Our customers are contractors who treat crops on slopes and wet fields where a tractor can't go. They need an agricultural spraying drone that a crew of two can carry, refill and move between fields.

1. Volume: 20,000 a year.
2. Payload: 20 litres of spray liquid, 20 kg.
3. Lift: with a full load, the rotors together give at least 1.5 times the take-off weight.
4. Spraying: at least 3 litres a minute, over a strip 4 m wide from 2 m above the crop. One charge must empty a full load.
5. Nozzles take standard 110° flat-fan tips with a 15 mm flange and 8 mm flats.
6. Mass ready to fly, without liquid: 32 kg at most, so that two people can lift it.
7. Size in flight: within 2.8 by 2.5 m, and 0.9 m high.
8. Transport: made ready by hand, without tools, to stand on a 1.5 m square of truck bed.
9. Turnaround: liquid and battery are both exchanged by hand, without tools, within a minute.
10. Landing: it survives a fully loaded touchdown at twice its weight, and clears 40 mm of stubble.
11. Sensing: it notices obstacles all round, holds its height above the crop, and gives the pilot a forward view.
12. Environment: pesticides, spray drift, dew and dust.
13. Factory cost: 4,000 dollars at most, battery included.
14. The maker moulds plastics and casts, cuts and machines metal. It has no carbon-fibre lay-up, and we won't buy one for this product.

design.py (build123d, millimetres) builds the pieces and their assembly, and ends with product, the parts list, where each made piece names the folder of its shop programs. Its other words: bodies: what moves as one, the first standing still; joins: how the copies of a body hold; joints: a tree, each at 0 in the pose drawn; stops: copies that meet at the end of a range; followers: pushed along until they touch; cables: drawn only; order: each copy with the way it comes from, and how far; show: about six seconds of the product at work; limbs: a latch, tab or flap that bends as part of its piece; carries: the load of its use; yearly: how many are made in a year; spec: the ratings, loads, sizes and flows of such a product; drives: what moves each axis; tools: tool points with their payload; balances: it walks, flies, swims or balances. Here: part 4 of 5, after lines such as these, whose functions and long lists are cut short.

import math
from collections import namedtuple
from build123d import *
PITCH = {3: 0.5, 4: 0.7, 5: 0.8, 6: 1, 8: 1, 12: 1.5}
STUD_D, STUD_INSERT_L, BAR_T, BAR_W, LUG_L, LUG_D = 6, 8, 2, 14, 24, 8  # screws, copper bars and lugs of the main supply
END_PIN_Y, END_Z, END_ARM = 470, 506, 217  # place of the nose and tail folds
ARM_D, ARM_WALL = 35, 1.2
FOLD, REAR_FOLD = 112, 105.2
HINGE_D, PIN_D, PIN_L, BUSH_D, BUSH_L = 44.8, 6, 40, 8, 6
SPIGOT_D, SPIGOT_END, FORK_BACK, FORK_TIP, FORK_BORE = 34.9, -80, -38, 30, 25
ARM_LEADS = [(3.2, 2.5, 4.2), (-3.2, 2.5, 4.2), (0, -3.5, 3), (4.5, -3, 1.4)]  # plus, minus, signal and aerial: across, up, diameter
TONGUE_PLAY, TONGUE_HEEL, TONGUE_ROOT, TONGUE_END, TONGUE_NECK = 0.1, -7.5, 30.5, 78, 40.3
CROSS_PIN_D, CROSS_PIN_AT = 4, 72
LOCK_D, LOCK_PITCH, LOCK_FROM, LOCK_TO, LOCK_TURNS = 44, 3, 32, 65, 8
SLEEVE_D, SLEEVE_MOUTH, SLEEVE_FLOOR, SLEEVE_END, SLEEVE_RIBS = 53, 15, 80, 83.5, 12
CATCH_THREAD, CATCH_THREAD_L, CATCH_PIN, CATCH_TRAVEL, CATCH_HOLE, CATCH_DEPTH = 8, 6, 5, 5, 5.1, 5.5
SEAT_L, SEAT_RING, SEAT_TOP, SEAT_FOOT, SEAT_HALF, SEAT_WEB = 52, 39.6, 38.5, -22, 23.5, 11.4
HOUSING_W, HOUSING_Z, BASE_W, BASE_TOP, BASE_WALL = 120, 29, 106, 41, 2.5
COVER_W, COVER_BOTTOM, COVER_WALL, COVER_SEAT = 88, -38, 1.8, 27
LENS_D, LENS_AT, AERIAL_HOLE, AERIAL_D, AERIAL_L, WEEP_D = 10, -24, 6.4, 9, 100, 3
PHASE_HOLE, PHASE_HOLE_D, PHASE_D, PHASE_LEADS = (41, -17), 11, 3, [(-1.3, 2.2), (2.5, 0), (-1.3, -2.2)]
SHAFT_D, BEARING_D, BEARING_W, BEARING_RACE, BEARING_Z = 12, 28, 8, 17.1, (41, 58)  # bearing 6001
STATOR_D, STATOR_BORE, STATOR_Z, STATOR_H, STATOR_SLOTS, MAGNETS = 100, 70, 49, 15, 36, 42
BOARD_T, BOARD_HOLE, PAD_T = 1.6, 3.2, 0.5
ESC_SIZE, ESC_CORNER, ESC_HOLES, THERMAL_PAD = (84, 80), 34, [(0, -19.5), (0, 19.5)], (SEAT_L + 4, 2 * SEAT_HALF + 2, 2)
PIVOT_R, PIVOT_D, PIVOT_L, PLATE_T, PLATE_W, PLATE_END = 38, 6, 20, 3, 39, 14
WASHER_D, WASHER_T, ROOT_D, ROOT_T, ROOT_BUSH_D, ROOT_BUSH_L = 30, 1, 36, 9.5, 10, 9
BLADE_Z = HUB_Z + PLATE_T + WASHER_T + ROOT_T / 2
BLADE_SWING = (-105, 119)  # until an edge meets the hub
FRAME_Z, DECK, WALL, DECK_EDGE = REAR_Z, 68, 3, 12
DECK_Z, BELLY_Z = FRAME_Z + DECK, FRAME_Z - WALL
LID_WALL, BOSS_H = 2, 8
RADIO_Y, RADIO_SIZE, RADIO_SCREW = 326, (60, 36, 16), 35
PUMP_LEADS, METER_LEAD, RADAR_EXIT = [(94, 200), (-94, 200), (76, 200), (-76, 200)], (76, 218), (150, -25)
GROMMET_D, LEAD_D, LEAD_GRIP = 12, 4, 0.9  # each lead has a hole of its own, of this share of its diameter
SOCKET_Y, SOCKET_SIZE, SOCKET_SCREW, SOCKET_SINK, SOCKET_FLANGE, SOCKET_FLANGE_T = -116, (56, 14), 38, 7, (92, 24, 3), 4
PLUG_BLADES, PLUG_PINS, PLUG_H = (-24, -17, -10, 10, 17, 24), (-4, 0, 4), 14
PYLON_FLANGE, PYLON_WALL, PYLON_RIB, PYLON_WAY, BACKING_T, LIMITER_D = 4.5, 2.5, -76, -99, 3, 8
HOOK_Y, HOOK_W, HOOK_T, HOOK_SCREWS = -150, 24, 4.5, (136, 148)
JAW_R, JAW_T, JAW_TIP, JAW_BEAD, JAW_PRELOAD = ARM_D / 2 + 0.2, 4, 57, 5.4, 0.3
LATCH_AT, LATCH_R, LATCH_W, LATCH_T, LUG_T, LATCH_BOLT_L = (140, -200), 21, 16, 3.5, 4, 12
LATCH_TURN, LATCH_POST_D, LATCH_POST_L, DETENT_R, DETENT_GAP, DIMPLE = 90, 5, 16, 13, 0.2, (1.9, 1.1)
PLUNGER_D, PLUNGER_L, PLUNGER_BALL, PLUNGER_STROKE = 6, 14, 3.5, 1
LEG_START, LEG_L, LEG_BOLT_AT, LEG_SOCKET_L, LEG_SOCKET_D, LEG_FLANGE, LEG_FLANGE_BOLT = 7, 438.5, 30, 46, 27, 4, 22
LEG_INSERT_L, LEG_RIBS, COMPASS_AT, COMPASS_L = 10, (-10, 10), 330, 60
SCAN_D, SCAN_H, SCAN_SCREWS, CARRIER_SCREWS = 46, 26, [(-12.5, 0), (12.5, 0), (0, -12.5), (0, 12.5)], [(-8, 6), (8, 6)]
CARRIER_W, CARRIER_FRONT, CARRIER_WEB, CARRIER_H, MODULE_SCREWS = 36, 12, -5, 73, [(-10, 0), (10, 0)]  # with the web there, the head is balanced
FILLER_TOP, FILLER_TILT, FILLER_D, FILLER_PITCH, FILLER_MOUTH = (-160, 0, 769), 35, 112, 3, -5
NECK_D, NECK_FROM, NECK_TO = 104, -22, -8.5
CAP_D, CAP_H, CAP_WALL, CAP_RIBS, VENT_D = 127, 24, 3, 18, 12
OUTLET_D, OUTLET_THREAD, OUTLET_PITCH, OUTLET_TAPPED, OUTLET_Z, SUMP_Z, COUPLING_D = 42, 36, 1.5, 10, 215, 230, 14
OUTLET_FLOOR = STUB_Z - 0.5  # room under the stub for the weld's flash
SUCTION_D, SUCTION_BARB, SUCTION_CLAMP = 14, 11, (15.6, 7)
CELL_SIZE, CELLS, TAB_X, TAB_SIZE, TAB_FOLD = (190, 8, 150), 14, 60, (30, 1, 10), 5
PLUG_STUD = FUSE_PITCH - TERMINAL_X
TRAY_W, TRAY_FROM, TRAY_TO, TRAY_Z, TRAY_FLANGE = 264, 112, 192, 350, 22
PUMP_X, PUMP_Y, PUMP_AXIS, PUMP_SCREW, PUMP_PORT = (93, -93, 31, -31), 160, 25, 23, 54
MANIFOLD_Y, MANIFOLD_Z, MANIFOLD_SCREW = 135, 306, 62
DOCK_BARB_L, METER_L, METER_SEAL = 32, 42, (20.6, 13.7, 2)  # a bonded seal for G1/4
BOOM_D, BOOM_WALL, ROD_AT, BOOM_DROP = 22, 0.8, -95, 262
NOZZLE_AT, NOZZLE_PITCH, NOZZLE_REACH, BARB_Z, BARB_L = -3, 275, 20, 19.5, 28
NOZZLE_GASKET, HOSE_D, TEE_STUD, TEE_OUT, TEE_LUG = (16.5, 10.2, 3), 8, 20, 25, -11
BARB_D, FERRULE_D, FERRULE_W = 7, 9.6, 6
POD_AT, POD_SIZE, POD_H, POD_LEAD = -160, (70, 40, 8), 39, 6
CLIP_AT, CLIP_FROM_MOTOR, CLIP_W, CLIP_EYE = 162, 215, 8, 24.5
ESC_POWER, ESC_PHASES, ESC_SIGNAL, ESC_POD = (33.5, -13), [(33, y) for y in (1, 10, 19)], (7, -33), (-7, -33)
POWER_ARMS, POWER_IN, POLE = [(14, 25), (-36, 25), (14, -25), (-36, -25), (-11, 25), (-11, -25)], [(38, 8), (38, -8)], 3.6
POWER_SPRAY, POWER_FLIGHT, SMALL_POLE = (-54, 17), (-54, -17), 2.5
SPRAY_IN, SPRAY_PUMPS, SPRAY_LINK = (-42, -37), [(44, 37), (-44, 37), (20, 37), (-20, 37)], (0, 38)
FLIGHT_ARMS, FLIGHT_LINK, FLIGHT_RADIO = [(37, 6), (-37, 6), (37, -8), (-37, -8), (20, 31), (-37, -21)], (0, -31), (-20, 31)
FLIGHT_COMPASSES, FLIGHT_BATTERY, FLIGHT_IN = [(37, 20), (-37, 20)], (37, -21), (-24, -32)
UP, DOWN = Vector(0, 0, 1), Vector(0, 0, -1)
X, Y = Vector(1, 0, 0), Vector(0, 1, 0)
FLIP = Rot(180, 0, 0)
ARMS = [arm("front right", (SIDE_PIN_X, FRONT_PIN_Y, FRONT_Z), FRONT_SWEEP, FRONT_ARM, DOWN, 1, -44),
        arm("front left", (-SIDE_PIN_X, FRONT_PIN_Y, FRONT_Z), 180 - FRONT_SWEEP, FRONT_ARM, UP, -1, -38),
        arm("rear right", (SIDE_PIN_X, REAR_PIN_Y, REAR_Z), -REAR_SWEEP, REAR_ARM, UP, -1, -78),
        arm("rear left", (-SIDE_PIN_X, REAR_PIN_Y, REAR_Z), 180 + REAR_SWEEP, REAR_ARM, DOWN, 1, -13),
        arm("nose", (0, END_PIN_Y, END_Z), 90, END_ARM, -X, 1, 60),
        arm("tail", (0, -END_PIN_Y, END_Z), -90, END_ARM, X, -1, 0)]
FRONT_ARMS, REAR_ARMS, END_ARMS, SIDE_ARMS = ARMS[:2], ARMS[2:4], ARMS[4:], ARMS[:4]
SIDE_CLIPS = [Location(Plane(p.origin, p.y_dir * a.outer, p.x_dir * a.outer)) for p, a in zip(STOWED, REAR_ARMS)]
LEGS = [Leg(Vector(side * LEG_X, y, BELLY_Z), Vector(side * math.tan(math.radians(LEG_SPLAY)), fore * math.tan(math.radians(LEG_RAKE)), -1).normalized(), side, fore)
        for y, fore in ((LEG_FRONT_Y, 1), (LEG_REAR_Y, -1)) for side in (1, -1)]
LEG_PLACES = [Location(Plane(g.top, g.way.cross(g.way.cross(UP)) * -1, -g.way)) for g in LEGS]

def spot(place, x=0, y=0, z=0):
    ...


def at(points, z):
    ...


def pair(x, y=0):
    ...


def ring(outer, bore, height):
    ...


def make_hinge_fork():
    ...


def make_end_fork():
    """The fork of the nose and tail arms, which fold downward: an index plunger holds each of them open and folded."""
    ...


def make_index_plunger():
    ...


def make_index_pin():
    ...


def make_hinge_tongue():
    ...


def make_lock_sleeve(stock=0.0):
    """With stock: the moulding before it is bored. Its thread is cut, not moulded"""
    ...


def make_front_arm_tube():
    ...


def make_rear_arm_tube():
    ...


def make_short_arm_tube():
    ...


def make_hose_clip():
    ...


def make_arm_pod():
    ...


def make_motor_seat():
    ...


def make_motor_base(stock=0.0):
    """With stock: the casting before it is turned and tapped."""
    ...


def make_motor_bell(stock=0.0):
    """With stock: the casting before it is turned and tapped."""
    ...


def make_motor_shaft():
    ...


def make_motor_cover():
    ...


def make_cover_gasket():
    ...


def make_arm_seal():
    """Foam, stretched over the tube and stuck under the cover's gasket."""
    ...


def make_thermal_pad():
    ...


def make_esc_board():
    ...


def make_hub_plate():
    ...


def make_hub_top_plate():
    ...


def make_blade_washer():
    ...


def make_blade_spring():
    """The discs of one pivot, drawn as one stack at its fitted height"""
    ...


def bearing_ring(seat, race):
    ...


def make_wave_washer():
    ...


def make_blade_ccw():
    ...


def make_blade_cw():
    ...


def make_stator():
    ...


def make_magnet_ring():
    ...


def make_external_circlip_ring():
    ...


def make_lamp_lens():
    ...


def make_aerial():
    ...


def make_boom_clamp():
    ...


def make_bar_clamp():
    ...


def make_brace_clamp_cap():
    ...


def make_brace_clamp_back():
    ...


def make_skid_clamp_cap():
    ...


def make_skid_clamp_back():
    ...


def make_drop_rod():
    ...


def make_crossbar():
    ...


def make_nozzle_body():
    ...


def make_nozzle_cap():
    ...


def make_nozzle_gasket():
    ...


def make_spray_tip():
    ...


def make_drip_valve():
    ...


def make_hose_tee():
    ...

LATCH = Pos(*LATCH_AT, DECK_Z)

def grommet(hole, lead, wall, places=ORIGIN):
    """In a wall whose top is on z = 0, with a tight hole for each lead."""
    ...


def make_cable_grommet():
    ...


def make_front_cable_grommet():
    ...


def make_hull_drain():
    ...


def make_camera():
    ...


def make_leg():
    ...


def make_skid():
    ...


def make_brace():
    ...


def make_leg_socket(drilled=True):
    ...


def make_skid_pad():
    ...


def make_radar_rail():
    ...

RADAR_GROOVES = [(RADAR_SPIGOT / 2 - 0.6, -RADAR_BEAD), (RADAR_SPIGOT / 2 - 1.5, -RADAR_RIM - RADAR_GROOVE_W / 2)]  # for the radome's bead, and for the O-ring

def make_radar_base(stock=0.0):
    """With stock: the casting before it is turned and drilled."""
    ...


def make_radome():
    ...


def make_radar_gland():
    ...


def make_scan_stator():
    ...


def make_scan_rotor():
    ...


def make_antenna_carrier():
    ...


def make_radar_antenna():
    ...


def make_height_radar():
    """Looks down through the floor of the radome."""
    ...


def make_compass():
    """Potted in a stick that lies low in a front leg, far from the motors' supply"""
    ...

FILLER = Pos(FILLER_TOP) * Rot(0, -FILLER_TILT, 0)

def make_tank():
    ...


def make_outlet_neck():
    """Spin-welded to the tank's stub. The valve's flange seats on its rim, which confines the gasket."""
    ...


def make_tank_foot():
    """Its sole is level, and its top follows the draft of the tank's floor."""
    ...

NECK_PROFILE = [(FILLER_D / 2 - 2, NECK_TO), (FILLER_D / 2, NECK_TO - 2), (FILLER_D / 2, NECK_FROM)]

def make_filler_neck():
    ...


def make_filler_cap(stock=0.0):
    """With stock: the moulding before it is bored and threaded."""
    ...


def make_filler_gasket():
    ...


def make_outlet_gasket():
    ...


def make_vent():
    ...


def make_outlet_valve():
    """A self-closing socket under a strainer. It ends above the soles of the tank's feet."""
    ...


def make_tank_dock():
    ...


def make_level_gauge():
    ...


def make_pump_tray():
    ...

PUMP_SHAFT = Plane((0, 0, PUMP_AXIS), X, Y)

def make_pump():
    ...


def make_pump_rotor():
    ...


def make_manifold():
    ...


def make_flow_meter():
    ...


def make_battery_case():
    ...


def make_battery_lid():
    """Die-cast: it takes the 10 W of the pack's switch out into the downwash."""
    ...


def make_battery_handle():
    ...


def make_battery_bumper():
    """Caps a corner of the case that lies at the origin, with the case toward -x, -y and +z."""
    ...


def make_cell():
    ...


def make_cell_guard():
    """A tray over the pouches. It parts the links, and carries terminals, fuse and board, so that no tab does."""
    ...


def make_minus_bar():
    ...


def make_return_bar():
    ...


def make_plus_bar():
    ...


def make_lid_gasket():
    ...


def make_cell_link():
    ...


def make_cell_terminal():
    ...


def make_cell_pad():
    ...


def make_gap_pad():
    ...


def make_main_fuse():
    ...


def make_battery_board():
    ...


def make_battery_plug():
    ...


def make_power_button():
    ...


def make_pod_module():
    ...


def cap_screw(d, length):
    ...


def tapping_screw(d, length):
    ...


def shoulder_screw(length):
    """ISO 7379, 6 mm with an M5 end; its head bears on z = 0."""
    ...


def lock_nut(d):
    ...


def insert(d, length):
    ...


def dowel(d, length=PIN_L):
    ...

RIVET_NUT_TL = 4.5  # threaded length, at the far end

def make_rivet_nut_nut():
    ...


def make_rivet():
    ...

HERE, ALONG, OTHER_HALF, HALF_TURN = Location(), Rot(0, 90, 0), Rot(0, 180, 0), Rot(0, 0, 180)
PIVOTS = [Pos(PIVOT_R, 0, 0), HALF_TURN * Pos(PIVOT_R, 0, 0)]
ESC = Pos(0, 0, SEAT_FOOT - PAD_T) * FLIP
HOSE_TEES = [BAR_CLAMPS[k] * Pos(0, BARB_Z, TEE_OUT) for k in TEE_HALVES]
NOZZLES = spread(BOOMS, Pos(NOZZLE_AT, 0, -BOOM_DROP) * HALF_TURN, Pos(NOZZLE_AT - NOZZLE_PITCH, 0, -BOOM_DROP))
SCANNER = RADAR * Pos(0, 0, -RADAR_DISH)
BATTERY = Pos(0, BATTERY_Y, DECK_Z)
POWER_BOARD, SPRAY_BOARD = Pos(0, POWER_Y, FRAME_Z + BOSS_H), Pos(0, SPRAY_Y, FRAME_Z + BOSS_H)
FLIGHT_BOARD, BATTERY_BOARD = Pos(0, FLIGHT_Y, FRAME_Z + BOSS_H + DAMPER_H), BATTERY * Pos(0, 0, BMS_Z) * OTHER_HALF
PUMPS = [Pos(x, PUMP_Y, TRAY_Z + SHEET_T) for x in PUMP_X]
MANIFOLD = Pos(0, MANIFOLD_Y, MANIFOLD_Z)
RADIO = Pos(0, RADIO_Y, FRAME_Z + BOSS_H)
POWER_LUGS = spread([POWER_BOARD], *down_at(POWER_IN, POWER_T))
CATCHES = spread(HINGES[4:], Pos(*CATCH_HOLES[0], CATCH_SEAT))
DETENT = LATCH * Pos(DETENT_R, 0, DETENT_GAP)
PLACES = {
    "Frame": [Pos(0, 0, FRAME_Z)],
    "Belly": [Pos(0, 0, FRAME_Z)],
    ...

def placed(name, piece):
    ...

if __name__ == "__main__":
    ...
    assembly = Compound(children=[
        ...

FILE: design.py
        *placed("Grommet", grommet(GROMMET_D, LEAD_D, WALL)),  # Grommet
        *placed("Hull drain", make_hull_drain()),  # Hull drain
        *placed("Camera", make_camera()),  # Camera
        *placed("Level gauge", make_level_gauge()),  # Level gauge
        *placed("Belly screw", tapping_screw(4.2, 13)),  # Belly screw
        *placed("Hinge fork", make_hinge_fork()),  # Hinge fork
        *placed("End fork", make_end_fork()),  # End fork
        *placed("Index plunger", make_index_plunger()),  # Index plunger
        *placed("Index pin", make_index_pin()),  # Index pin
        *placed("Fork screw", cap_screw(4, 10)),  # Fork screw
        *placed("Front cable grommet", make_front_cable_grommet()),  # Front cable grommet
        *placed("Cable grommet", make_cable_grommet()),  # Cable grommet
        *placed("Hinge pin", dowel(PIN_D)),  # Hinge pin
        *placed("Hinge tongue", make_hinge_tongue()),  # Hinge tongue
        *placed("Hinge bush", ring(BUSH_D, PIN_D + 0.04, BUSH_L)),  # Hinge bush
        *placed("Cross pin", dowel(CROSS_PIN_D)),  # Cross pin
        *placed("Lock sleeve", make_lock_sleeve()),  # Lock sleeve
        *placed("Front arm tube", make_front_arm_tube()),  # Front arm tube
        *placed("Rear arm tube", make_rear_arm_tube()),  # Rear arm tube
        *placed("Short arm tube", make_short_arm_tube()),  # Short arm tube
        *placed("Hose clip", make_hose_clip()),  # Hose clip
        *placed("Arm pod", make_arm_pod()),  # Arm pod
        *placed("Pod grommet", grommet(POD_LEAD, 3, ARM_WALL)),  # Pod grommet
        *placed("Satellite antenna", make_pod_module()),  # Satellite antenna
        *placed("Motor seat", make_motor_seat()),  # Motor seat
        *placed("Seat screw", cap_screw(4, 16)),  # Seat screw
        *placed("Seat rivet", make_rivet()),  # Seat rivet
        *placed("Motor base", make_motor_base()),  # Motor base
        *placed("Motor screw", cap_screw(4, 10)),  # Motor screw
        *placed("Phase grommet", grommet(PHASE_HOLE_D, PHASE_D, BASE_WALL, PHASE_LEADS)),  # Phase grommet
        *placed("Stator", make_stator()),  # Stator
        *placed("Bearing outer ring", bearing_ring(BEARING_D, BEARING_RACE + 0.06)),  # Bearing outer ring
        *placed("Bearing inner ring", bearing_ring(SHAFT_D, BEARING_RACE)),  # Bearing inner ring
        *placed("Bearing spring", make_wave_washer()),  # Bearing spring
        *placed("Motor bell", make_motor_bell()),  # Motor bell
        *placed("Magnet ring", make_magnet_ring()),  # Magnet ring
        *placed("Motor shaft", make_motor_shaft()),  # Motor shaft
        *placed("Circlip", make_external_circlip_ring()),  # Circlip
        *placed("Thermal pad", make_thermal_pad()),  # Thermal pad
        *placed("ESC board", make_esc_board()),  # ESC board
        *placed("ESC screw", cap_screw(3, 6)),  # ESC screw
        *placed("Arm seal", make_arm_seal()),  # Arm seal
        *placed("Cover gasket", make_cover_gasket()),  # Cover gasket
        *placed("Motor cover", make_motor_cover()),  # Motor cover
        *placed("Cover screw", cap_screw(3, 8)),  # Cover screw
        *placed("Lamp lens", make_lamp_lens()),  # Lamp lens
        *placed("Aerial", make_aerial()),  # Aerial
        *placed("Hub plate", make_hub_plate()),  # Hub plate
        *placed("Hub top plate", make_hub_top_plate()),  # Hub top plate
        *placed("Hub screw", cap_screw(4, 12)),  # Hub screw
        *placed("Blade CCW", make_blade_ccw()),  # Blade CCW
        *placed("Blade CW", make_blade_cw()),  # Blade CW
        *placed("Blade washer", make_blade_washer()),  # Blade washer
        *placed("Blade bush", ring(ROOT_BUSH_D, PIVOT_D + 0.04, ROOT_BUSH_L)),  # Blade bush
        *placed("Blade spring", make_blade_spring()),  # Blade spring
        *placed("Blade bolt", shoulder_screw(PIVOT_L)),  # Blade bolt
        *placed("Blade nut", lock_nut(5)),  # Blade nut
        *placed("Boom clamp", make_boom_clamp()),  # Boom clamp
        *placed("Boom screw", tapping_screw(3.5, 13)),  # Boom screw
        *placed("Drop rod", make_drop_rod()),  # Drop rod
        *placed("Bar clamp", make_bar_clamp()),  # Bar clamp
        *placed("Bar screw", tapping_screw(3.5, 13)),  # Bar screw
        *placed("Crossbar", make_crossbar()),  # Crossbar
        *placed("Hose tee", make_hose_tee()),  # Hose tee
        *placed("Tee screw", tapping_screw(2.9, 9.5)),  # Tee screw
        *placed("Hose clamp", ring(FERRULE_D, BARB_D, FERRULE_W)),  # Hose clamp
        *placed("Nozzle body", make_nozzle_body()),  # Nozzle body
        *placed("Nozzle gasket", make_nozzle_gasket()),  # Nozzle gasket
        *placed("Drip valve", make_drip_valve()),  # Drip valve
        *placed("Spray tip", make_spray_tip()),  # Spray tip
        *placed("Nozzle cap", make_nozzle_cap()),  # Nozzle cap
        *placed("Leg socket", make_leg_socket()),  # Leg socket
        *placed("Flange bolt", cap_screw(5, 16)),  # Flange bolt
        *placed("Flange washer", ring(10, 5.3, 1)),  # Flange washer
        *placed("Flange insert", insert(5, LEG_INSERT_L)),  # Flange insert
        *placed("Leg", make_leg()),  # Leg
        *placed("Compass", make_compass()),  # Compass
        *placed("Leg bolt", cap_screw(4, 35)),  # Leg bolt
        *placed("Leg nut", lock_nut(4)),  # Leg nut
        *placed("Brace", make_brace()),  # Brace
        *placed("Brace clamp cap", make_brace_clamp_cap()),  # Brace clamp cap
        *placed("Brace clamp back", make_brace_clamp_back()),  # Brace clamp back
        *placed("Brace screw", tapping_screw(3.5, 13)),  # Brace screw
        *placed("Skid", make_skid()),  # Skid
        *placed("Skid clamp cap", make_skid_clamp_cap()),  # Skid clamp cap
        *placed("Skid clamp back", make_skid_clamp_back()),  # Skid clamp back
        *placed("Skid screw", tapping_screw(3.5, 13)),  # Skid screw
        *placed("Skid pad", make_skid_pad()),  # Skid pad
        *placed("Radar rail", make_radar_rail()),  # Radar rail
        *placed("Rail bolt", cap_screw(5, 30)),  # Rail bolt
        *placed("Rail nut", lock_nut(5)),  # Rail nut
        *placed("Radar base", make_radar_base()),  # Radar base
        *placed("Radar screw", cap_screw(4, 8)),  # Radar screw
        *placed("Radar gland", make_radar_gland()),  # Radar gland
        *placed("Radome", make_radome()),  # Radome
        *placed("Radome seal", Torus(RADAR_GROOVES[1][0] + 0.8, 1)),  # Radome seal
        *placed("Scan motor stator", make_scan_stator()),  # Scan motor stator
        *placed("Scan motor rotor", make_scan_rotor()),  # Scan motor rotor
        *placed("Sealing washer", ring(7, 3.2, 0.5)),  # Sealing washer
        *placed("Scan motor screw", cap_screw(3, 8)),  # Scan motor screw
        *placed("Antenna carrier", make_antenna_carrier()),  # Antenna carrier
        *placed("Radar antenna", make_radar_antenna()),  # Radar antenna
        *placed("Height radar", make_height_radar()),  # Height radar
        *placed("Carrier screw", cap_screw(3, 6)),  # Carrier screw
        *placed("Tank dock", make_tank_dock()),  # Tank dock
        *placed("Dock nut", make_rivet_nut_nut()),  # Dock nut
        *placed("Dock screw", cap_screw(4, 16)),  # Dock screw
        *placed("Pump tray", make_pump_tray()),  # Pump tray
        *placed("Pump", make_pump()),  # Pump
        *placed("Pump rotor", make_pump_rotor()),  # Pump rotor
        *placed("Manifold", make_manifold()),  # Manifold
        *placed("Flow meter", make_flow_meter()),  # Flow meter
        *placed("Meter seal", ring(*METER_SEAL)),  # Meter seal
        *placed("Suction clamp", ring(SUCTION_CLAMP[0], SUCTION_BARB, SUCTION_CLAMP[1])),  # Suction clamp
        *placed("Pump screw", cap_screw(4, 8)),  # Pump screw
        *placed("Tank", make_tank()),  # Tank
        *placed("Tank foot", make_tank_foot()),  # Tank foot
        *placed("Filler neck", make_filler_neck()),  # Filler neck
        *placed("Filler cap", make_filler_cap()),  # Filler cap
        *placed("Filler gasket", make_filler_gasket()),  # Filler gasket
        *placed("Vent", make_vent()),  # Vent
        *placed("Outlet neck", make_outlet_neck()),  # Outlet neck
        *placed("Outlet gasket", make_outlet_gasket()),  # Outlet gasket
        *placed("Outlet valve", make_outlet_valve()),  # Outlet valve
        *placed("Battery case", make_battery_case()),  # Battery case
        *placed("Cell", make_cell()),  # Cell
        *placed("Cell guard", make_cell_guard()),  # Cell guard
        *placed("Guard insert", insert(STUD_D, STUD_INSERT_L)),  # Guard insert
        *placed("Cell link", make_cell_link()),  # Cell link
        *placed("Cell terminal", make_cell_terminal()),  # Cell terminal
        *placed("Main fuse", make_main_fuse()),  # Main fuse
        *placed("Minus bar", make_minus_bar()),  # Minus bar
        *placed("Return bar", make_return_bar()),  # Return bar
        *placed("Plus bar", make_plus_bar()),  # Plus bar
        *placed("Fuse screw", cap_screw(STUD_D, 10)),  # Fuse screw
        *placed("Terminal screw", cap_screw(STUD_D, 10)),  # Terminal screw
        *placed("Cell pad", make_cell_pad()),  # Cell pad
        *placed("Battery plug", make_battery_plug()),  # Battery plug
        *placed("Lid gasket", make_lid_gasket()),  # Lid gasket
        *placed("Battery lid", make_battery_lid()),  # Battery lid
        *placed("Battery board", make_battery_board()),  # Battery board
        *placed("Gap pad", make_gap_pad()),  # Gap pad
        *placed("Battery board screw", tapping_screw(2.9, 9.5)),  # Battery board screw
        *placed("Battery screw", tapping_screw(2.9, 9.5)),  # Battery screw
        *placed("Lid washer", ring(7, 3.2, 0.5)),  # Lid washer
        *placed("Battery handle", make_battery_handle()),  # Battery handle
        *placed("Handle washer", ring(9, 4.3, 0.8)),  # Handle washer
        *placed("Handle screw", tapping_screw(4.2, 13)),  # Handle screw
        *placed("Power button", make_power_button()),  # Power button
        *placed("Battery bumper", make_battery_bumper()),  # Battery bumper
    ])


# ---------------------------------------------------------------- pieces

def made(folder, material, finish, *threads):
    return {"folder": folder, "material": material, "finish": finish, **({"threads": list(threads)} if threads else {})}


def unit(name, material, grams, finish="black plastic", threads=()):
    return {"bought": name, "material": material, "grams": grams, "finish": finish, **({"threads": threads} if threads else {})}


def fastener(name):
    """Every nut has a nylon insert, and screws in tapped holes are set with thread locker"""
    return {"bought": name, "material": "stainless steel", "finish": "stainless steel"}


def thread(male, d, pitch, start, end, place=HERE):
    return {"male": male, "d": d, "pitch": pitch, "from": spot(place, z=start), "to": spot(place, z=end)}


def tapped(d, places, depth):
    return [{"male": False, "d": d, "pitch": PITCH[d], "from": p, "to": Vector(p) + depth} for p in places]


def pivot_bolt(length, grams):
    return unit(f"shoulder screw 6 x {length}, M5, ISO 7379, stainless", "stainless steel", grams, "stainless steel", [thread(True, 5, PITCH[5], -length, -length - 9.5)])


MOTOR_KIT = "frameless brushless outrunner motor 100 x 15, 75 KV, 52 V 2400 W"
SCAN_MOTOR = "brushless gimbal motor 4010 with bearings, encoder, driver and slip ring, 12 V 4 W"
PUMP = "brushless diaphragm pump with motor, 52 V 25 W, 1.5 L/min, 10 bar"
BALL_PLUNGER = "ball plunger M6 x 14, slot, stainless, 7 to 14 N"
INDEX_PLUNGER = "mini index plunger M8x1, pin 5, travel 5, 5 to 12 N, stainless"

PIECES = {
    "Frame": made("frame", "PA6-GF30", "#2e3136 plastic"),
    "Belly": made("belly", "PA6-GF30", "#2e3136 plastic"),
    "Nose cover": made("nose_cover", "ASA", "#45484d plastic"),
    "Rear cover": made("rear_cover", "ASA", "#8e9092 plastic"),
    "Nose gasket": made("nose_gasket", "foam", "black rubber"),
    "Rear gasket": made("rear_gasket", "foam", "black rubber"),
    "Connector gasket": made("connector_gasket", "foam", "black rubber"),
    "Front pylon": made("front_pylon", "aluminium A380", "#2e3136 paint"),
    "Backing plate": made("backing_plate", "aluminium 5052-H32", "aluminium"),
    "Stowage hook": made("stowage_hook", "PA6-GF30", "#26282b plastic"),
    "Side clip": made("side_clip", "PA6-GF30", "#26282b plastic"),
    "Battery latch": made("battery_latch", "PA6-GF30", "#26282b plastic"),
    "Power board": made("power_board", "FR4", "green"),
    "Spray board": made("spray_board", "FR4", "green"),
    "Flight board": made("flight_board", "FR4", "green"),
    "Board damper": made("board_damper", "silicone", "grey rubber"),
    "Hinge fork": made("hinge_fork", "aluminium 6061-T6", "black anodised"),
    "End fork": made("end_fork", "aluminium 6061-T6", "black anodised"),
    "Front cable grommet": made("front_cable_grommet", "rubber EPDM", "black rubber"),
    "Cable grommet": made("cable_grommet", "rubber EPDM", "black rubber"),
    "Hinge tongue": made("hinge_tongue", "aluminium 6061-T6", "black anodised", thread(True, LOCK_D, LOCK_PITCH, LOCK_FROM, LOCK_TO, ALONG)),
    "Lock sleeve": made("lock_sleeve", "PA6-GF30", "#3c3f43 plastic", thread(False, LOCK_D, LOCK_PITCH, LOCK_FROM, LOCK_TO)),
    "Front arm tube": made("front_arm_tube", "aluminium 7075-T6", "black anodised"),
    "Rear arm tube": made("rear_arm_tube", "aluminium 7075-T6", "black anodised"),
    "Short arm tube": made("short_arm_tube", "aluminium 7075-T6", "black anodised"),
    "Hose clip": made("hose_clip", "PA6", "#26282b plastic"),
    "Arm pod": made("arm_pod", "ASA", "#3c3f43 plastic"),
    "Motor seat": made("motor_seat", "aluminium 6063-T6", "black anodised"),
    "Motor base": made("motor_base", "aluminium A380", "#3c3f43 paint"),
    "Motor bell": made("motor_bell", "aluminium A380", "#3c3f43 paint"),
    "Motor shaft": made("motor_shaft", "stainless steel 303", "stainless steel"),
    "Thermal pad": made("thermal_pad", "silicone", "grey rubber"),
    "ESC board": made("esc_board", "FR4", "green"),
    "Arm seal": made("arm_seal", "foam", "black rubber"),
    "Cover gasket": made("cover_gasket", "foam", "black rubber"),
    "Motor cover": made("motor_cover", "PA6-GF30", "#33363a plastic"),
    "Hub plate": made("hub_plate", "aluminium 6061-T6", "black anodised"),
    "Hub top plate": made("hub_top_plate", "aluminium 6061-T6", "black anodised"),
    "Blade CCW": made("blade_ccw", "PA6-GF30", "#33363a plastic"),
    "Blade CW": made("blade_cw", "PA6-GF30", "#33363a plastic"),
    "Blade washer": made("blade_washer", "PET", "white plastic"),
    "Boom clamp": made("boom_clamp", "PA6-GF30", "#26282b plastic"),
    "Drop rod": made("drop_rod", "aluminium 6061-T6", "black anodised"),
    "Bar clamp": made("bar_clamp", "PA6-GF30", "#26282b plastic"),
    "Crossbar": made("crossbar", "aluminium 6061-T6", "black anodised"),
    "Nozzle body": made("nozzle_body", "PA6-GF30", "#26282b plastic"),
    "Nozzle gasket": made("nozzle_gasket", "rubber FKM", "black rubber"),
    "Nozzle cap": made("nozzle_cap", "PA6-GF30", "#e23a1c plastic"),
    "Leg socket": made("leg_socket", "PA6-GF30", "#26282b plastic"),
    "Leg": made("leg", "aluminium 7075-T6", "black anodised"),
    "Brace": made("brace", "aluminium 6061-T6", "black anodised"),
    "Brace clamp cap": made("brace_clamp_cap", "PA6-GF30", "#26282b plastic"),
    "Brace clamp back": made("brace_clamp_back", "PA6-GF30", "#26282b plastic"),
    "Skid": made("skid", "aluminium 7075-T6", "black anodised"),
    "Skid clamp cap": made("skid_clamp_cap", "PA6-GF30", "#26282b plastic"),
    "Skid clamp back": made("skid_clamp_back", "PA6-GF30", "#26282b plastic"),
    "Skid pad": made("skid_pad", "rubber EPDM", "black rubber"),
    "Radar rail": made("radar_rail", "aluminium 6063-T6", "black anodised"),
    "Radar base": made("radar_base", "aluminium A380", "#2e3136 paint"),
    "Radome": made("radome", "ASA", "#26282b plastic"),
    "Antenna carrier": made("antenna_carrier", "aluminium 5052-H32", "aluminium"),
    "Pump tray": made("pump_tray", "aluminium 5052-H32", "black anodised"),
    "Tank": made("tank", "HDPE", "#f3efdc plastic"),
    "Outlet neck": made("outlet_neck", "HDPE", "#f3efdc plastic", thread(False, OUTLET_THREAD, OUTLET_PITCH, OUTLET_Z, OUTLET_FLOOR)),
    "Tank foot": made("tank_foot", "HDPE", "#3f3d28 plastic"),
    "Filler neck": made("filler_neck", "HDPE", "#f3efdc plastic", thread(True, FILLER_D, FILLER_PITCH, NECK_PROFILE[1][1], NECK_FROM)),
    "Filler cap": made("filler_cap", "PP", "#45484d plastic", thread(False, FILLER_D, FILLER_PITCH, -CAP_H, NECK_TO)),
    "Filler gasket": made("filler_gasket", "rubber FKM", "black rubber"),
    "Outlet gasket": made("outlet_gasket", "rubber FKM", "black rubber"),
    "Battery case": made("battery_case", "PC-ABS V0", "#7d7f7c plastic"),
    "Cell guard": made("cell_guard", "PA6-GF30 V0", "#26282b plastic"),
    "Cell link": made("cell_link", "copper", "copper"),
    "Cell terminal": made("cell_terminal", "copper", "copper"),
    "Minus bar": made("minus_bar", "copper", "copper"),
    "Return bar": made("return_bar", "copper", "copper"),
    "Plus bar": made("plus_bar", "copper", "copper"),
    "Lid gasket": made("lid_gasket", "foam", "black rubber"),
    "Cell pad": made("cell_pad", "foam", "black rubber"),
    "Battery lid": made("battery_lid", "aluminium A380", "#a9abab paint"),
    "Battery board": made("battery_board", "FR4", "green"),
    "Gap pad": made("gap_pad", "silicone", "grey rubber"),
    "Battery handle": made("battery_handle", "PA6-GF30", "#26282b plastic"),
    "Battery bumper": made("battery_bumper", "rubber EPDM", "black rubber"),

    "Frame screw": fastener("TAPPING 4.2x16"),
    "Hatch screw": fastener("TAPPING 3.5x13"),
    "Pylon bolt": fastener("ISO4762 M5x20"),
    "Pylon nut": fastener("ISO7040 M5"),
    "Pylon sleeve": unit("compression limiter 5.5 x 8 x 3 for M5", "stainless steel", 0.6, "stainless steel"),
    "Hook screw": fastener("TAPPING 3.5x13"),
    "Latch washer": unit("light wave spring 6.4 x 12 x 0.15, free height 1.5, 20 N at 0.5", "stainless spring steel", 0.1, "stainless steel"),
    "Latch bolt": pivot_bolt(LATCH_BOLT_L, 6),
    "Latch insert": {"bought": "INSERT M5x10"},
    "Latch post": fastener("ISO2338 5x16"),
    "Latch plunger": unit(BALL_PLUNGER, "stainless steel", 2.4, "stainless steel", [thread(True, PLUNGER_D, PITCH[PLUNGER_D], 0, PLUNGER_L)]),
    "Latch ball": unit(BALL_PLUNGER, "stainless steel", 0.2, "stainless steel"),
    "Battery socket": unit("six-blade battery socket 60 V 300 A with three signal contacts, potted leads", "PA66 and copper", 60),
    "Lug screw": fastener("ISO4762 M6x10"),
    "Lug insert": {"bought": "INSERT M6x8"},
    "Cable lug": unit("tubular cable lug 16 mm2, M6", "copper", 6, "copper"),
    "Radio link": unit("control and HD video air unit 2.4 GHz, 2 x 26 dBm, 5 km, current-limited camera port, 12 V 5 W", "aluminium and FR4", 55, "aluminium"),
    "Hull drain": unit("snap-in one-way drain and breather 8 mm", "PA66 and silicone", 0.6),
    "Socket screw": fastener("TAPPING 3.5x13"),
    "Tank pad": unit("self-adhesive rubber pad 10 x 3", "rubber", 0.3, "black rubber"),
    "Board screw": fastener("TAPPING 2.9x9.5"),
    "Damper screw": fastener("TAPPING 2.9x13"),
    "Grommet": unit("sealing rubber grommet for a 12 mm hole, 3 mm panel, 4 mm lead", "rubber EPDM", 0.9, "black rubber"),
    "Camera": unit("pilot camera with two LED lamps, 12 V 6 W, IP67", "aluminium and glass", 110),
    "Level gauge": unit("contactless liquid level sensor, 5 V, IP67", "ABS", 50),
    "Belly screw": fastener("TAPPING 4.2x13"),
    "Fork screw": fastener("ISO4762 M4x10"),
    "Hinge pin": fastener("ISO2338 6x40"),
    "Index plunger": unit(INDEX_PLUNGER, "stainless steel", 5, "stainless steel", [thread(True, CATCH_THREAD, PITCH[CATCH_THREAD], 0, -CATCH_THREAD_L)]),
    "Index pin": unit(INDEX_PLUNGER, "stainless steel with a PA6 knob", 6),
    "Hinge bush": unit("wrapped composite bush 6 x 8 x 6", "bronze with PTFE", 1, "bronze"),
    "Cross pin": fastener("ISO2338 4x40"),
    "Pod grommet": unit("rubber grommet for a 6 mm hole, 1.2 mm panel", "rubber EPDM", 0.2, "black rubber"),
    "Compass": unit("potted CAN compass stick 17 x 60, 12 V, IP67", "ABS", 16),
    "Satellite antenna": unit("RTK satellite receiver with patch antenna, CAN, 5 V", "ceramic and FR4", 25, "green"),
    "Seat screw": fastener("ISO4762 M4x16"),
    "Seat rivet": unit("closed-end sealed rivet ISO 15973, 4 mm, grip 3.5 to 5", "aluminium", 0.3, "aluminium"),
    "Motor screw": fastener("ISO4762 M4x10"),
    "Phase grommet": unit("three-hole sealing rubber grommet for an 11 mm hole, 2.5 mm panel, 3 mm leads", "rubber EPDM", 0.4, "black rubber"),
    "Stator": unit(MOTOR_KIT, "copper on silicon steel", 340, "copper"),
    "Bearing outer ring": fastener("BEARING 6001"),
    "Bearing inner ring": fastener("BEARING 6001"),
    "Bearing spring": unit("wave spring washer for bearing 6001, 27.6 x 23 x 0.3, 40 N", "spring steel", 0.4, "bright steel") | {"flexible": True},
    "Magnet ring": unit(MOTOR_KIT, "steel and NdFeB", 115, "#3c3f43 paint"),
    "Circlip": unit("shaft circlip DIN 471 12 x 1, groove 11.5 x 1.1", "stainless spring steel", 0.5, "stainless steel"),
    "ESC screw": fastener("ISO4762 M3x6"),
    "Cover screw": fastener("ISO4762 M3x8"),
    "Lamp lens": unit("snap-in light pipe lens 10 mm", "PC", 0.6, "clear"),
    "Aerial": unit("2.4 GHz whip aerial 100 mm, snap-in mount", "TPE and brass", 10),
    "Hub screw": fastener("ISO4762 M4x12"),
    "Blade bush": unit("bronze bush 6 x 10 x 9", "bronze", 3.9, "bronze"),
    "Blade spring": unit("five disc springs DIN 2093 C, 12.5 x 6.2 x 0.35, 151 N, stacked alternately, free height 4", "stainless spring steel", 1.3, "stainless steel") | {"flexible": True},
    "Blade bolt": pivot_bolt(PIVOT_L, 8.2),
    "Blade nut": fastener("ISO7040 M5"),
    "Boom screw": fastener("TAPPING 3.5x13"),
    "Bar screw": fastener("TAPPING 3.5x13"),
    "Hose tee": unit("barbed hose tee 6 mm with mounting lug", "acetal (POM)", 3),
    "Tee screw": fastener("TAPPING 2.9x9.5"),
    "Hose clamp": unit("crimp ferrule for 8 mm hose", "stainless steel", 0.6, "stainless steel"),
    "Drip valve": unit("nozzle strainer with check valve, 0.35 bar", "PP and stainless steel", 3),
    "Spray tip": unit("flat-fan spray tip 110-01, 0.45 L/min at 4 bar", "acetal (POM)", 2, "#7a2a14 plastic"),
    "Flange bolt": fastener("ISO4762 M5x16"),
    "Flange washer": fastener("ISO7089 M5"),
    "Flange insert": {"bought": "INSERT M5x10"},
    "Leg bolt": fastener("ISO4762 M4x35"),
    "Leg nut": fastener("ISO10511 M4"),
    "Brace screw": fastener("TAPPING 3.5x13"),
    "Skid screw": fastener("TAPPING 3.5x13"),
    "Rail bolt": fastener("ISO4762 M5x30"),
    "Rail nut": fastener("ISO7040 M5"),
    "Radar screw": fastener("ISO4762 M4x8"),
    "Radar gland": {"bought": "GLAND M12", "finish": "black plastic"},
    "Radome seal": {"bought": "ORING 132.5x2", "material": "rubber EPDM"},
    "Scan motor stator": unit(SCAN_MOTOR, "aluminium, steel and copper", 75, threads=tapped(3, at(SCAN_SCREWS, 0), DOWN * 7)),
    "Scan motor rotor": unit(SCAN_MOTOR, "aluminium and steel", 50, threads=tapped(3, at(CARRIER_SCREWS, -SCAN_H), UP * 5.2)),
    "Sealing washer": {"bought": "NYLON M3"},
    "Scan motor screw": fastener("ISO4762 M3x8"),
    "Radar antenna": unit("24 GHz radar module with patch antennas, 12 V 8 W", "aluminium and PTFE laminate", 110, "green", tapped(3, at(MODULE_SCREWS, 0), Y * 6)),
    "Height radar": unit("24 GHz radar altimeter module, 0.5 to 30 m, 12 V 1.5 W", "aluminium and PTFE laminate", 24, "green", tapped(3, at(MODULE_SCREWS, 0), Y * 6)),
    "Carrier screw": fastener("ISO4762 M3x6"),
    "Tank dock": unit("flanged quick coupling plug 14 mm, 10 mm hose barb", "PP", 14),
    "Dock nut": unit("blind rivet nut M4, reduced head, sheet 0.5-3, steel", "zinc steel", 1.1, "zinc steel", tapped(4, [(0, 0, -5.5)], DOWN * RIVET_NUT_TL)),
    "Dock screw": fastener("ISO4762 M4x16"),
    "Pump": unit(PUMP, "PP, FKM, aluminium and copper", 240, threads=tapped(4, at(pair(PUMP_SCREW), 0), UP * 8)),
    "Pump rotor": unit(PUMP, "stainless steel and NdFeB", 44, "stainless steel"),
    "Manifold": unit("barbed manifold G1/4 to 4 x 6 mm", "PP", 45, threads=[*tapped(4, at(pair(MANIFOLD_SCREW), TRAY_Z - MANIFOLD_Z), DOWN * 9), thread(False, 13.16, 1.337, -20, -10)]),
    "Flow meter": unit("electromagnetic flow meter 0.25 to 20 L/min, G1/4, 12 V", "PP and stainless steel", 90, threads=[thread(True, 13.16, 1.337, 0, 10)]),
    "Meter seal": unit("bonded seal G 1/4, 13.7 x 20.6 x 2, stainless with an FKM lip", "stainless steel", 2, "stainless steel"),
    "Suction clamp": unit("crimp ferrule for 14 mm hose", "stainless steel", 1.5, "stainless steel"),
    "Pump screw": fastener("ISO4762 M4x8"),
    "Vent": unit("snap-in tank vent valve 12 mm", "PP", 1.5),
    "Outlet valve": unit("self-closing coupling socket 14 mm with 50 mesh strainer, M36 x 1.5", "PP and stainless steel", 20, threads=[thread(True, OUTLET_THREAD, OUTLET_PITCH, 0, OUTLET_TAPPED)]),
    "Cell": unit("lithium pouch cell 3.7 V 18 Ah 20C with thermistor, 8 x 150 x 190", "lithium polymer", 390, "aluminium"),
    "Guard insert": {"bought": "INSERT M6x8"},
    "Main fuse": unit("slow bolt-down fuse MEGA 250 A 70 V, M6 at 51 mm", "copper and PA66", 14),
    "Fuse screw": fastener("ISO4762 M6x10"),
    "Terminal screw": fastener("ISO4762 M6x10"),
    "Battery plug": unit("six-blade battery plug 60 V 300 A with three signal contacts", "PA66 and copper", 55, threads=tapped(STUD_D, at(pair(PLUG_STUD), PLUG_H), DOWN * 10)),
    "Battery board screw": fastener("TAPPING 2.9x9.5"),
    "Lid washer": {"bought": "NYLON M3"},
    "Handle washer": {"bought": "NYLON M4"},
    "Battery screw": fastener("TAPPING 2.9x9.5"),
    "Handle screw": fastener("TAPPING 4.2x13"),
    "Power button": unit("sealed snap-in push button 12 mm with ring lamp, 5 V", "PA66", 5),
}


# ---------------------------------------------------------------- bodies, joins and joints

def every(*names):
    return [f"{name}-{k + 1}" for name in names for k in range(len(PLACES[name]))]


def share(k, of, *names):
    """The copies that belong to the k-th of so many like units."""
    return [f"{name}-{k * len(PLACES[name]) // of + i + 1}" for name in names for i in range(len(PLACES[name]) // of)]


def one(name, k=0):
    return f"{name}-{k + 1}"


def tube_of(k):
    return one(("Front arm tube", "Rear arm tube", "Short arm tube")[k // 2], k % 2)


def fork_of(k):
    return every("Hinge fork", "End fork")[k]


def grommet_of(k):
    return every("Front cable grommet", "Cable grommet")[k]

def blades_of(k):
    return share(sum(a.hand == ARMS[k].hand for a in ARMS[:k]), 3, "Blade CCW" if ARMS[k].hand > 0 else "Blade CW")


def axis(place, way=UP):
    return spot(place, *way) - place.position


def joint(name, kind, on, moves, place, **more):
    return {"name": name, "type": kind, "on": on, "moves": moves, "at": place.position, "axis": axis(place), **more}


def blades_together(a):
    """Both blades of a rotor folded to trail behind its arm as that swings in."""
    turn = Plane(a.rotor).x_dir.get_signed_angle(Plane(a.level).x_dir, UP)
    back = -90 * axis(a.hinge).Z * a.hand
    return {f"{a.name} rotor": round(turn * a.hand), f"{a.name} blade 1": round(back), f"{a.name} blade 2": round(-back)}


def blades_inboard(a):
    """The hub crosswise, and both blades folded back along the arm."""
    turn = Plane(a.rotor).x_dir.get_signed_angle(Plane(a.level).y_dir, UP)
    return {f"{a.name} rotor": round(turn * a.hand), f"{a.name} blade 1": 90 * a.hand, f"{a.name} blade 2": -90 * a.hand}


UNLOCKED = 360 * LOCK_TURNS
BODIES = {"frame": ["Frame-1"],
          "tank": every("Tank", "Tank foot", "Outlet neck", "Outlet gasket", "Outlet valve", "Filler neck"),
          "filler cap": every("Filler cap", "Filler gasket", "Vent"),
          "battery": every("Battery case", "Cell", "Cell guard", "Guard insert", "Cell link", "Cell terminal", "Main fuse", "Minus bar", "Return bar", "Plus bar", "Fuse screw",
                           "Terminal screw", "Cell pad", "Battery plug", "Lid gasket", "Battery lid", "Gap pad", "Battery board", "Battery board screw", "Battery screw", "Lid washer",
                           "Battery handle", "Handle washer", "Handle screw", "Power button", "Battery bumper") + ["Connector gasket-2"],
          "latch": every("Battery latch", "Latch plunger"),
          "detent": every("Latch ball"),
          "scanner": every("Scan motor rotor", "Antenna carrier", "Radar antenna", "Height radar", "Carrier screw")}
JOINTS = [joint("tank lift", "slide", "frame", "tank", Pos(0, 0, DECK_Z), range=[0, 340], loose=True),
          joint("filler cap", "screw", "tank", "filler cap", FILLER, range=[0, 360 * CAP_H // FILLER_PITCH], pitch=FILLER_PITCH, comes_out=True, holds_by=["Filler gasket-1", "Tank-1"]),
          joint("battery latch", "hinge", "frame", "latch", LATCH, range=[0, LATCH_TURN], holds_by=["Latch ball-1", "Frame-1"]),
          joint("latch detent", "slide", "latch", "detent", DETENT, range=[0, PLUNGER_STROKE]),
          joint("battery lift", "slide", "frame", "battery", BATTERY, range=[0, 210], comes_out=True, after={"battery latch": LATCH_TURN}, holds_by="hand"),
          joint("radar scan", "hinge", "frame", "scanner", SCANNER)]
DRIVES = [{"joint": "radar scan", "by": every("Scan motor stator", "Scan motor rotor"), "rated": 0.04, "peak": 0.12, "speed": 5400}]
STOPS = [{"joint": "battery lift", "at": 0, "between": ["Battery case-1", "Frame-1"]},
         *[{"joint": "battery latch", "at": turn, "between": ["Battery latch-1", "Latch post-1"]} for turn in (0, LATCH_TURN)]]
JOINS = [["Belly-1", "Frame-1", "glue"],  # a bead of structural adhesive on every wall and web makes the hull one sealed box
         *[[c, "Frame-1", "glue"] for c in every("Front pylon")],  # bedded in sealant
         *[[one("Compass", k), one("Leg", k), "glue"] for k in (0, 1)], *[[c, "Belly-1", "snap"] for c in every("Hull drain")],
         *[[c, "Frame-1", "glue"] for c in every("Tank pad")], *[[c, "Tank-1", "weld"] for c in every("Tank foot")],
         *[[c, "Battery case-1", "glue"] for c in every("Cell") + every("Battery bumper")[:4]],
         *[[one("Cell", k), one("Cell", k + 1), "glue"] for k in range(CELLS - 1)], ["Lid gasket-1", "Battery case-1", "glue"],
         *[[one("Cell link", k), one("Cell", k + i), "solder"] for k in range(CELLS - 1) for i in (0, 1)],
         *[[one(name, k), one("Cell", k * (CELLS - 1)), how] for k in (0, 1) for name, how in (("Cell terminal", "solder"), ("Cell pad", "glue"))],
         *[[c, "Radar rail-1", "crimp"] for c in every("Dock nut")],  # set from one side, and drawn without the bulge that this raises
         ["Latch insert-1", "Frame-1", "press"],  # the inserts are knurled, and melted in
         *[[c, "Belly-1", "press"] for c in every("Flange insert", "Lug insert")], *[[c, "Cell guard-1", "press"] for c in every("Guard insert")],
         *[[c, "Battery lid-1", "glue"] for c in every("Battery bumper")[4:]],
         ["Latch post-1", "Frame-1", "press"], ["Power button-1", "Battery lid-1", "snap"], ["Vent-1", "Filler cap-1", "snap"],
         ["Radome seal-1", "Radar base-1", "press"],  # stretched into its groove
         ["Radome-1", "Radar base-1", "snap"], ["Filler neck-1", "Tank-1", "weld"], ["Outlet neck-1", "Tank-1", "weld"], ["Filler gasket-1", "Filler cap-1", "press"]]

# Each ferrule is drawn with the end of hose that it squeezes onto its barb
BARBS = [tee for tee in every("Hose tee") for _ in range(3)] + every("Nozzle body") + 2 * every("Pump") + len(PUMPS) * every("Manifold")
JOINS += [[*both, "crimp"] for both in zip(every("Hose clamp", "Suction clamp"), BARBS + every("Tank dock", "Flow meter"))]


def clamps_on(copies):
    return [clamp for clamp, barb in zip(every("Hose clamp"), BARBS) if barb in copies]


for k, place in enumerate(PUMPS):
    BODIES[f"pump {k + 1}"] = [one("Pump rotor", k)]
    JOINTS.append(joint(f"pump {k + 1}", "hinge", "frame", f"pump {k + 1}", place * Location(PUMP_SHAFT)))
    DRIVES.append({"joint": f"pump {k + 1}", "by": share(k, 4, "Pump", "Pump rotor"), "rated": 0.055, "peak": 0.12, "speed": 21000})

for k in range(len(LEGS)):
    JOINS.append([one("Skid pad", k), one("Skid", k // 2), "press"])
    JOINS += [[half, held, "clamp"] for half in share(k, 4, "Brace clamp cap", "Brace clamp back") for held in (one("Leg", k), one("Brace", k // 2))]
    JOINS += [[half, held, "clamp"] for half in share(k, 4, "Skid clamp cap", "Skid clamp back") for held in (one("Leg", k), one("Skid", k % 2))]

for k, a in enumerate(ARMS):
    limb, sleeve, rotor, fold = (f"{a.name} {part}" for part in ("arm", "sleeve", "rotor", "fold"))
    fork, (tongue, pin, lock, seat, base, bell, shaft, cover) = fork_of(k), share(k, 6, "Hinge tongue", "Hinge pin", "Lock sleeve", "Motor seat", "Motor base", "Motor bell", "Motor shaft", "Motor cover")
    BODIES[limb] = [tube_of(k), *share(k, 6, "Hinge tongue", "Hinge bush", "Cross pin", "Motor seat", "Seat screw", "Seat rivet", "Motor base", "Motor screw", "Stator",
                                       "Phase grommet", "Bearing outer ring", "Bearing spring", "Thermal pad", "ESC board", "ESC screw", "Arm seal", "Cover gasket", "Motor cover", "Cover screw", "Lamp lens")]
    BODIES[sleeve] = [lock]
    BODIES[rotor] = share(k, 6, "Motor bell", "Magnet ring", "Motor shaft", "Bearing inner ring", "Circlip", "Hub plate", "Hub top plate", "Hub screw", "Blade washer", "Blade spring", "Blade bolt", "Blade nut")
    first = {sleeve: UNLOCKED, **(blades_together(a) if a in REAR_ARMS else {})}
    if a in END_ARMS:
        catch, (plunger, knob) = f"{a.name} catch", share(k % 2, 2, "Index plunger", "Index pin")
        BODIES[catch] = [knob]
        JOINTS.append(joint(catch, "slide", "frame", catch, CATCHES[k % 2], range=[0, CATCH_TRAVEL], holds_by=[plunger, knob]))
        first |= {catch: CATCH_TRAVEL, **blades_inboard(a)}
    if a in FRONT_ARMS:  # the rear arm folds first, and the front arm over it
        below = REAR_ARMS[k]
        first |= {f"{below.name} sleeve": UNLOCKED, **blades_together(below), f"{below.name} fold": REAR_FOLD}
    folded = REAR_FOLD if a in REAR_ARMS else FOLD
    JOINTS += [joint(fold, "hinge", "frame", limb, a.hinge, range=[0, folded], after=first, holds_by=[knob, tongue] if a in END_ARMS else [lock, fork]),
               joint(sleeve, "screw", limb, sleeve, a.hinge * Pos(LOCK_TO, 0, 0) * ALONG, range=[0, 360 * ((TONGUE_END - SLEEVE_MOUTH) // LOCK_PITCH + 1)], pitch=LOCK_PITCH, comes_out=True),
               joint(rotor, "hinge", limb, rotor, a.rotor * Pos(0, 0, STATOR_Z) * (HERE if a.hand > 0 else FLIP))]
    STOPS += [{"joint": fold, "at": 0, "between": [tongue, fork]}, {"joint": sleeve, "at": 0, "between": [lock, fork]},
              {"joint": fold, "at": folded, "between": [one("Arm pod", k), "Frame-1"] if a in REAR_ARMS else [tongue, fork]}]
    # 75 rpm/V is 0.127 N m/A: 35 A give the rated torque, 47 A the peak. The blades lift 78 N at 2,500 rpm on 3.1 N m, and 132 N at 3,250 on 5.2
    DRIVES.append({"joint": rotor, "by": share(k, 6, "Stator", "Magnet ring"), "rated": 4.4, "peak": 6, "speed": 19500})
    for i, blade in enumerate(blades_of(k)):
        name = f"{a.name} blade {i + 1}"
        BODIES[name] = [one("Blade bush", 2 * k + i), blade]
        JOINS.append([*BODIES[name], "press"])
        JOINTS.append(joint(name, "hinge", rotor, name, a.rotor * PIVOTS[i] * Pos(0, 0, BLADE_Z) * (HERE if a.hand > 0 else FLIP),
                            range=BLADE_SWING, holds_by=[one("Blade washer", 4 * k + 2 * i + 1), blade]))
    JOINS += [[fork, one("Front pylon", k) if a in FRONT_ARMS else "Frame-1", "glue"], [pin, fork, "press"], [grommet_of(k), fork, "press"],
              [tube_of(k), tongue, "glue"], [seat, tube_of(k), "clamp"], [one("Stator", k), base, "glue"],
              [one("Magnet ring", k), bell, "glue"], [shaft, bell, "press"], [one("Lamp lens", k), cover, "snap"], [one("Phase grommet", k), base, "snap"],
              [one("Cover gasket", k), base, "glue"], [*share(k, 6, "Arm seal", "Cover gasket"), "glue"],
              [one("Circlip", k), shaft, "snap"], [one("Seat rivet", k), seat, "crimp"],  # a blind rivet, drawn without its set end
              *[[c, tongue, "press"] for c in share(k, 6, "Hinge bush", "Cross pin")], [one("Bearing outer ring", 2 * k), base, "press"],
              *[[c, shaft, "press"] for c in share(k, 6, "Bearing inner ring")]]
    if a in SIDE_ARMS:
        BODIES[limb] += [*share(k, 4, "Satellite antenna", "Hose clip", "Arm pod", "Boom clamp", "Boom screw", "Drop rod", "Bar clamp", "Bar screw", "Crossbar", "Hose tee",
                                              "Tee screw", "Pod grommet", "Nozzle body", "Nozzle gasket", "Drip valve", "Spray tip", "Nozzle cap"),
                         *clamps_on(share(k, 4, "Hose tee", "Nozzle body"))]
        JOINS += [*[[c, tube_of(k), "glue"] for c in share(k, 4, "Hose clip", "Arm pod")], [*share(k, 4, "Satellite antenna", "Arm pod"), "glue"],
                  *[[half, held, "clamp"] for half in share(k, 4, "Boom clamp") for held in (tube_of(k), one("Drop rod", k))],
                  *[[half, held, "clamp"] for half in share(k, 4, "Bar clamp") for held in share(k, 4, "Crossbar", "Drop rod")],
                  *[[*both, "snap"] for both in zip(share(k, 4, "Nozzle cap"), share(k, 4, "Nozzle body"))],
                  *[[c, one("Crossbar", k), "glue"] for c in share(k, 4, "Nozzle body")]]
    if a in FRONT_ARMS:
        BODIES[limb].append(one("Aerial", k))
        JOINS.append([one("Aerial", k), cover, "snap"])

# The upper jaw of each clip springs over its folded arm, stays pressed on it, and holds it with about 55 N
JAWS = [{"name": f"{a.name} clip", "of": clip, "box": [[-ARM_D, 0, -HOOK_W], [ARM_D, ARM_D, HOOK_W]], "at": spot(place, -JAW_R - JAW_T / 2), "axis": axis(place), "range": [0, 7]}
        for a, clip, place in zip(SIDE_ARMS, every("Stowage hook", "Side clip"), PLACES["Stowage hook"] + SIDE_CLIPS)]


# ---------------------------------------------------------------- leads and hoses

def on(body, place, *points):
    return [(body, spot(place, *p)) for p in points]


def fixed(*points):
    return on("frame", HERE, *points)


def socket(place, point, rise, body="frame", aside=0, along=X):
    """From a socket on either face of a board straight out of it."""
    x, y, _ = Vector(*point) + along * aside
    return on(body, place, (x, y, BOARD_T * (rise > 0)), (x, y, rise))


def lead(d, finish, corners):
    """A cable along straight runs, with a bend at each corner."""
    points = [p for _, p in corners]
    runs = [b - a for a, b in zip(points, points[1:])]
    ways = [run.normalized() for run in runs]
    needs = [0, *(4 * d * math.tan(math.radians(a.get_angle(b)) / 2) + 1 for a, b in zip(ways, ways[1:])), 0]
    room = [min(1, 0.98 * run.length / max(needs[k] + needs[k + 1], 1)) for k, run in enumerate(runs)]
    through = [[corners[0][0], points[0], ways[0]]]
    for k in range(1, len(runs)):
        reach = needs[k] * min(room[k - 1:k + 1])
        through += [[corners[k][0], points[k] - ways[k - 1] * reach, ways[k - 1]], [corners[k][0], points[k] + ways[k] * reach, ways[k]]]
    return {"d": d, "finish": finish, "through": [*through, [corners[-1][0], points[-1], ways[-1]]]}


def beam(side, z):
    """Forward through a side beam of the frame, past both bays, at z over the belly."""
    return fixed(*[(side * x, y, FRAME_Z + z) for x, y in ((104, -283), (119.5, -266), (120, -200), (138, -125), (138, 60))])


def archway(side, z):
    """On from the beam, through the web under a front pylon."""
    return fixed((side * 144, 92, FRAME_Z + z), (side * 133, 119, FRAME_Z + z))


def nose_way(side, z):
    """On from the archway, under the deck's rib and over the boards, past the end of the second web."""
    return fixed((side * 60, 145, FRAME_Z + z - 8), (side * 60, 200, FRAME_Z + z))


def along_arm(a, across, up):
    """From inside the frame through the fold, on the inside of its bend, and into the tube."""
    limb, turn = f"{a.name} arm", a.hinge.inverse() * a.level
    _, v, w = spot(turn, 0, across, up)
    entry = (on("frame", a.level, (PYLON_WAY - up, across, -88 + up), (PYLON_WAY - up, across, up)) if a in FRONT_ARMS else
             on("frame", a.level, (SPIGOT_END - (7 if a in REAR_ARMS else 18), across, up)))
    return [*entry, *on("frame", a.hinge, (-45, v, w), (-14, v + 9, w)), *on(limb, a.hinge, (4, v + 9, w), (22, v, w), (40, v, w), (CROSS_PIN_AT, v + 9, w), (115, v, w))]


def to_controller(a, across, up, point):
    """Round the clamp of the seat into a signal socket of the speed controller."""
    limb = f"{a.name} arm"
    return on(limb, a.motor, (42, across, up), (42, 22, 12), (33, 30, -4), (22, 34, -14)) + socket(a.motor * ESC, point, -8, limb)[::-1]


CABLES, POLES = [], ((1, "red rubber"), (-1, "black rubber"))
for k, a in enumerate(ARMS):
    limb, side = f"{a.name} arm", 1 - 2 * (k % 2)
    for (pole, colour), (across, up, d) in zip(POLES, ARM_LEADS):
        z = 36 + 2.2 * pole + 9 * (a in END_ARMS)
        way = (beam(side, z) + archway(side, z - 22) if a in FRONT_ARMS else beam(side, z - 6)[:1] + beam(side, z - 26)[1:2] if a in REAR_ARMS else
               beam(side, z) + archway(side, z - 22) + nose_way(side, z) + fixed((50, 300, FRAME_Z + z)) if side > 0 else [])
        CABLES.append(lead(d, colour, socket(POWER_BOARD, POWER_ARMS[k], z - BOSS_H, aside=pole * POLE) + way + along_arm(a, across, up)
                           + on(limb, a.motor, (SEAT_L / 2 + 4, across, up)) + socket(a.motor * ESC, ESC_POWER, -30, limb, -pole * POLE, Y)[::-1]))
    (*signal, signal_d), (*coax, coax_d), z = *ARM_LEADS[2:], 30 - 4 * (a in END_ARMS)
    back = (beam(side, z) + archway(side, z - 20) + nose_way(side, z + 6))[::-1]
    way = back[:2] if a in FRONT_ARMS else back[:-2] + beam(side, z - 12)[1:2] if a in REAR_ARMS else fixed((10, 320, END_Z)) if side > 0 else back + fixed((-60, -340, END_Z + 10))
    CABLES.append(lead(signal_d, "grey rubber", socket(FLIGHT_BOARD, FLIGHT_ARMS[k], 24) + way + along_arm(a, *signal) + to_controller(a, *signal, ESC_SIGNAL)))
    for (dx, dy), point in zip(PHASE_LEADS, ESC_PHASES):  # soldered on the bench: motor and speed controller are changed as one unit
        x, y = PHASE_HOLE[0] + dx, PHASE_HOLE[1] + dy
        CABLES.append(lead(PHASE_D, "black rubber", on(limb, a.motor, (x, y, STATOR_Z - 3.5), (x, y, 20)) + socket(a.motor * ESC, point, -14, limb)[::-1]))
    if a in FRONT_ARMS:
        edge, floor = ESC_SIZE[0] / 2 + 1.5, COVER_BOTTOM + 3.2
        CABLES.append(lead(coax_d, "black rubber", on("frame", RADIO, (side * 22, -RADIO_SIZE[1] / 2, 7), (side * 30, -28, 24)) + back[:2] + along_arm(a, *coax)
                           + on(limb, a.motor, (edge, *coax), (edge, 0, SEAT_FOOT - 5), (edge - 6, 0, floor), (AERIAL_HOLE / 2, 0, floor))))
    if a in SIDE_ARMS:
        CABLES.append(lead(3, "grey rubber", on(limb, a.motor, (POD_AT, 0, POD_H - LID_WALL - 9), (POD_AT, 0, 6), (POD_AT + 40, 0, 9)) + to_controller(a, 0, 9, ESC_POD)))
        pump, tee, look = PUMPS[(k + 2) % 4], HOSE_TEES[k], "clear" if a in FRONT_ARMS else "black rubber"
        way = (fixed((side * 80, 246, 446), (side * 172, 232, 446), (side * 176, 222, 525)) + on(limb, a.level, (95, 0, -36)) if a in FRONT_ARMS else
               fixed((side * 139, 208, 446), (side * 139, -225, 446)) + on("frame", a.level, (-25, 0, -44)) + on(limb, a.level, (60, 0, -40)))
        second = a.length - CLIP_FROM_MOTOR
        CABLES.append(lead(HOSE_D, look, on("frame", pump, (0, PUMP_PORT, PUMP_AXIS + 37), (0, PUMP_PORT, 94.5)) + way
                           + on(limb, a.level, (CLIP_AT - 15, 0, -CLIP_EYE), (CLIP_AT + 15, 0, -CLIP_EYE), ((CLIP_AT + second) / 2, 18 * a.outer, -18),
                                (second - 15, CLIP_EYE * a.outer, 0), (second + 40, CLIP_EYE * a.outer, 0), (a.length + ROD_AT, TEE_OUT * a.outer, -85))
                           + on(limb, tee, (0, 22, 0))))
        for nozzle, end in zip(NOZZLES[2 * k:], (-a.outer, a.outer)):
            CABLES.append({"d": HOSE_D, "finish": look, "through": [[limb, spot(tee, 22 * end), axis(tee, X * end)], [limb, spot(nozzle, BARB_L, 0, BARB_Z), axis(tee, X * end)]]})

for k, place in enumerate(PUMPS):
    x, y = PUMP_LEADS[k]
    CABLES.append(lead(HOSE_D, "clear", on("frame", MANIFOLD, (PUMP_X[k], 26, 0), (PUMP_X[k], PUMP_Y + PUMP_PORT - MANIFOLD_Y, 0)) + on("frame", place, (0, PUMP_PORT, PUMP_AXIS - 37))))
    CABLES.append(lead(LEAD_D, "black rubber", socket(SPRAY_BOARD, SPRAY_PUMPS[k], 26) + fixed((x, y, FRAME_Z + 34), (x, y, 432))
                       + on("frame", place, (0, -20, 75), (0, -20, PUMP_AXIS + 20))))

for (pole, colour), lug in zip(POLES, POWER_LUGS):  # the main leads run side by side, so that their fields cancel
    x, z = 16 - 5 * pole, 20.5 - 4.3 * pole
    CABLES.append(lead(LUG_D, colour, fixed((x, SOCKET_Y, DECK_Z - 24), (x, SOCKET_Y, FRAME_Z + z), (55, -126.2, FRAME_Z + z), (124, -126.2, FRAME_Z + z))
                       + beam(1, z)[2::-1] + on("frame", lug, (LUG_L + 18, 0, LUG_D / 2), (LUG_L, 0, LUG_D / 2))))
    for outlet, z, end in ((POWER_SPRAY, 43 + 1.3 * pole, socket(SPRAY_BOARD, SPRAY_IN, 24, aside=SMALL_POLE * pole)[::-1]),
                           (POWER_FLIGHT, 48.5 + 1.3 * pole, nose_way(-1, 44 + 1.3 * pole) + socket(FLIGHT_BOARD, FLIGHT_IN, 30, aside=SMALL_POLE * pole)[::-1])):
        CABLES.append(lead(2.4, colour, socket(POWER_BOARD, outlet, 36, aside=SMALL_POLE * pole) + beam(-1, z) + archway(-1, z - 23) + end))

for k, (place, leg) in enumerate(zip(LEG_PLACES, LEGS[:2])):  # up the leg, past its bolt
    x, y, _ = leg.top
    CABLES.append(lead(LEAD_D, "grey rubber", on("frame", place, (0, 0, -COMPASS_AT), (0, 5.2, -LEG_BOLT_AT - 12), (0, 5.2, 6 - LEG_BOLT_AT))
                       + fixed((x, y, BELLY_Z - 5), (x, y, FRAME_Z + 18), (leg.side * 146, y + 20, FRAME_Z + 18)) + archway(leg.side, 4) + nose_way(leg.side, 40)
                       + socket(FLIGHT_BOARD, FLIGHT_COMPASSES[k], 28)[::-1]))
